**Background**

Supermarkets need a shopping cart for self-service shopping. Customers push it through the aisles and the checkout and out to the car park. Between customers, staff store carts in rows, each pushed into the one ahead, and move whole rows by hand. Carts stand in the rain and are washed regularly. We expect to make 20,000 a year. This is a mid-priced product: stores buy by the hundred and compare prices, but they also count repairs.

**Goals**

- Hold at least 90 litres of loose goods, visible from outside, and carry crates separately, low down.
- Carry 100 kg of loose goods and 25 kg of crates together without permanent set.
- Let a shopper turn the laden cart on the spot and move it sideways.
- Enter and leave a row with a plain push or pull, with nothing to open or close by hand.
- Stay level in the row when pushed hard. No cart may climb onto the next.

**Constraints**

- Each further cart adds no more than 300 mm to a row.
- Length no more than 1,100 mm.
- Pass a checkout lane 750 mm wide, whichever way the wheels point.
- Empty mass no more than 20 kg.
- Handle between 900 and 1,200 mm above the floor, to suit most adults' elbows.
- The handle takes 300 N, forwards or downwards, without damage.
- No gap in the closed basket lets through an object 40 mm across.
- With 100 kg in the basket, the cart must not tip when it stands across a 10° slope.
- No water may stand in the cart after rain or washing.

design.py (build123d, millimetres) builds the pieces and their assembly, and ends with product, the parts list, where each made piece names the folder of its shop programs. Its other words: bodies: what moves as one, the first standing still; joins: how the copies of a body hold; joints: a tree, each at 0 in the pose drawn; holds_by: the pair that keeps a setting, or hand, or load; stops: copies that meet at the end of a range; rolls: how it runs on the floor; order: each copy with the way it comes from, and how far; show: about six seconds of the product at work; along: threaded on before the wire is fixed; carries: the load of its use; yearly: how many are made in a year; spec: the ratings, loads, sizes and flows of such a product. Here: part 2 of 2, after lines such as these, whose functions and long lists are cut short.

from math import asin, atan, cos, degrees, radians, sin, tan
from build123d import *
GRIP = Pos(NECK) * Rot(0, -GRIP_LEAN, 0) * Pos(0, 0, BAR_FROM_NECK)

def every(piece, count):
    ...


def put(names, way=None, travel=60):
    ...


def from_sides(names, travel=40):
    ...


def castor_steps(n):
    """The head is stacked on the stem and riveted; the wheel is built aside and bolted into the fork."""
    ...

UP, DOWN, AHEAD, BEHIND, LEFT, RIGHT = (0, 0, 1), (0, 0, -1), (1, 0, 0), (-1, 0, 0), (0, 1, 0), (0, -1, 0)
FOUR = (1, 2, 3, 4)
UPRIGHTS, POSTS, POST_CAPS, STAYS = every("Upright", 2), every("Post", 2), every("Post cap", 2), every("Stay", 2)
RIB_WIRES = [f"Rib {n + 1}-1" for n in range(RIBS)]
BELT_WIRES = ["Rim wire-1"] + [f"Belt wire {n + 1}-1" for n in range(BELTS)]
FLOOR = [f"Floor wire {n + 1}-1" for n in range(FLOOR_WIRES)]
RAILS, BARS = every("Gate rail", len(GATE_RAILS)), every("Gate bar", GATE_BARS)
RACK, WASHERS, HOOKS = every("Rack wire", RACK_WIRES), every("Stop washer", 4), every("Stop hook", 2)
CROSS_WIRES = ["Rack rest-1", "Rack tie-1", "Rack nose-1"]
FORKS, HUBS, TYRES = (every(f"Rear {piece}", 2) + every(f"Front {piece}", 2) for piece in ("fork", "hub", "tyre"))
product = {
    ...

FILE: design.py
    "rolls": {"along": AHEAD, "wheels": [[f"wheel {n}", TYRES[n - 1]] for n in FOUR]},
    "carries": [{"on": FLOOR, "newtons": 1000}, {"on": RACK, "newtons": 250}],
    "spec": {"size": [965, 525, 1075], "grams": 18000,
             "loads": [{"on": "Handle bar-1", "newtons": 300, "way": way, "at": GRIP.position} for way in (AHEAD, DOWN)]},

    "order": [
        put("Base-1"), put(UPRIGHTS, BEHIND), put(every("Socket", 2), DOWN), put(POSTS, UP), put("Bridge-1", DOWN),
        put(POST_CAPS, UP), put("Post tie-1", BEHIND), put("Cradle-1", UP),
        {"group": "basket", "steps": [put(RIB_WIRES), put(FLOOR, UP, 450), put("Hoop-1", BEHIND), put(BELT_WIRES, AHEAD, 850), *from_sides(STAYS)]},
        put("@basket", (1, 0, 1), 700), put(HOOKS, DOWN),
        {"group": "gate", "steps": [put("Gate frame-1"), put(RAILS, AHEAD), put(BARS, BEHIND), put("Hinge rod-1", LEFT, 500), *from_sides(WASHERS[:2], 80)]},
        put("@gate", UP, 550), put("Gate stop-1", UP, 100),
        {"group": "rack", "steps": [put(RACK), put(CROSS_WIRES[0], DOWN), put(CROSS_WIRES[1:], UP), put("Rack lip-1", UP),
                                    put("Rack rod-1", LEFT, 400), *from_sides(WASHERS[2:], 130)]},
        put("@rack", UP, 100),
        *[step for n in FOUR for step in castor_steps(n)], put(every("Stem nut", 2), UP, 20),
        put([*every("Side guard", 2), "Nose guard-1"], UP),
        {"group": "handle", "steps": [put("Handle bar-1"), *from_sides(every("Bush", 2)), *from_sides(every("Handle cap", 2))]},
        put("@handle", GRIP.z_axis.direction, 120), *from_sides(every("Handle screw", 2), 60), *from_sides(every("Trim plug", 2)),
    ],
    "show": [
        {"move": {"roll": 400}, "seconds": 1.5},
        {"move": {"gate": 75, "rack": 16}, "seconds": 1.2},
        {"move": {"gate": 0, "rack": 0}, "seconds": 1},
        {"move": {f"swivel {n}": 180 for n in FOUR}, "seconds": 1},
        {"move": {"roll": 0}, "seconds": 1.5},
    ],
}
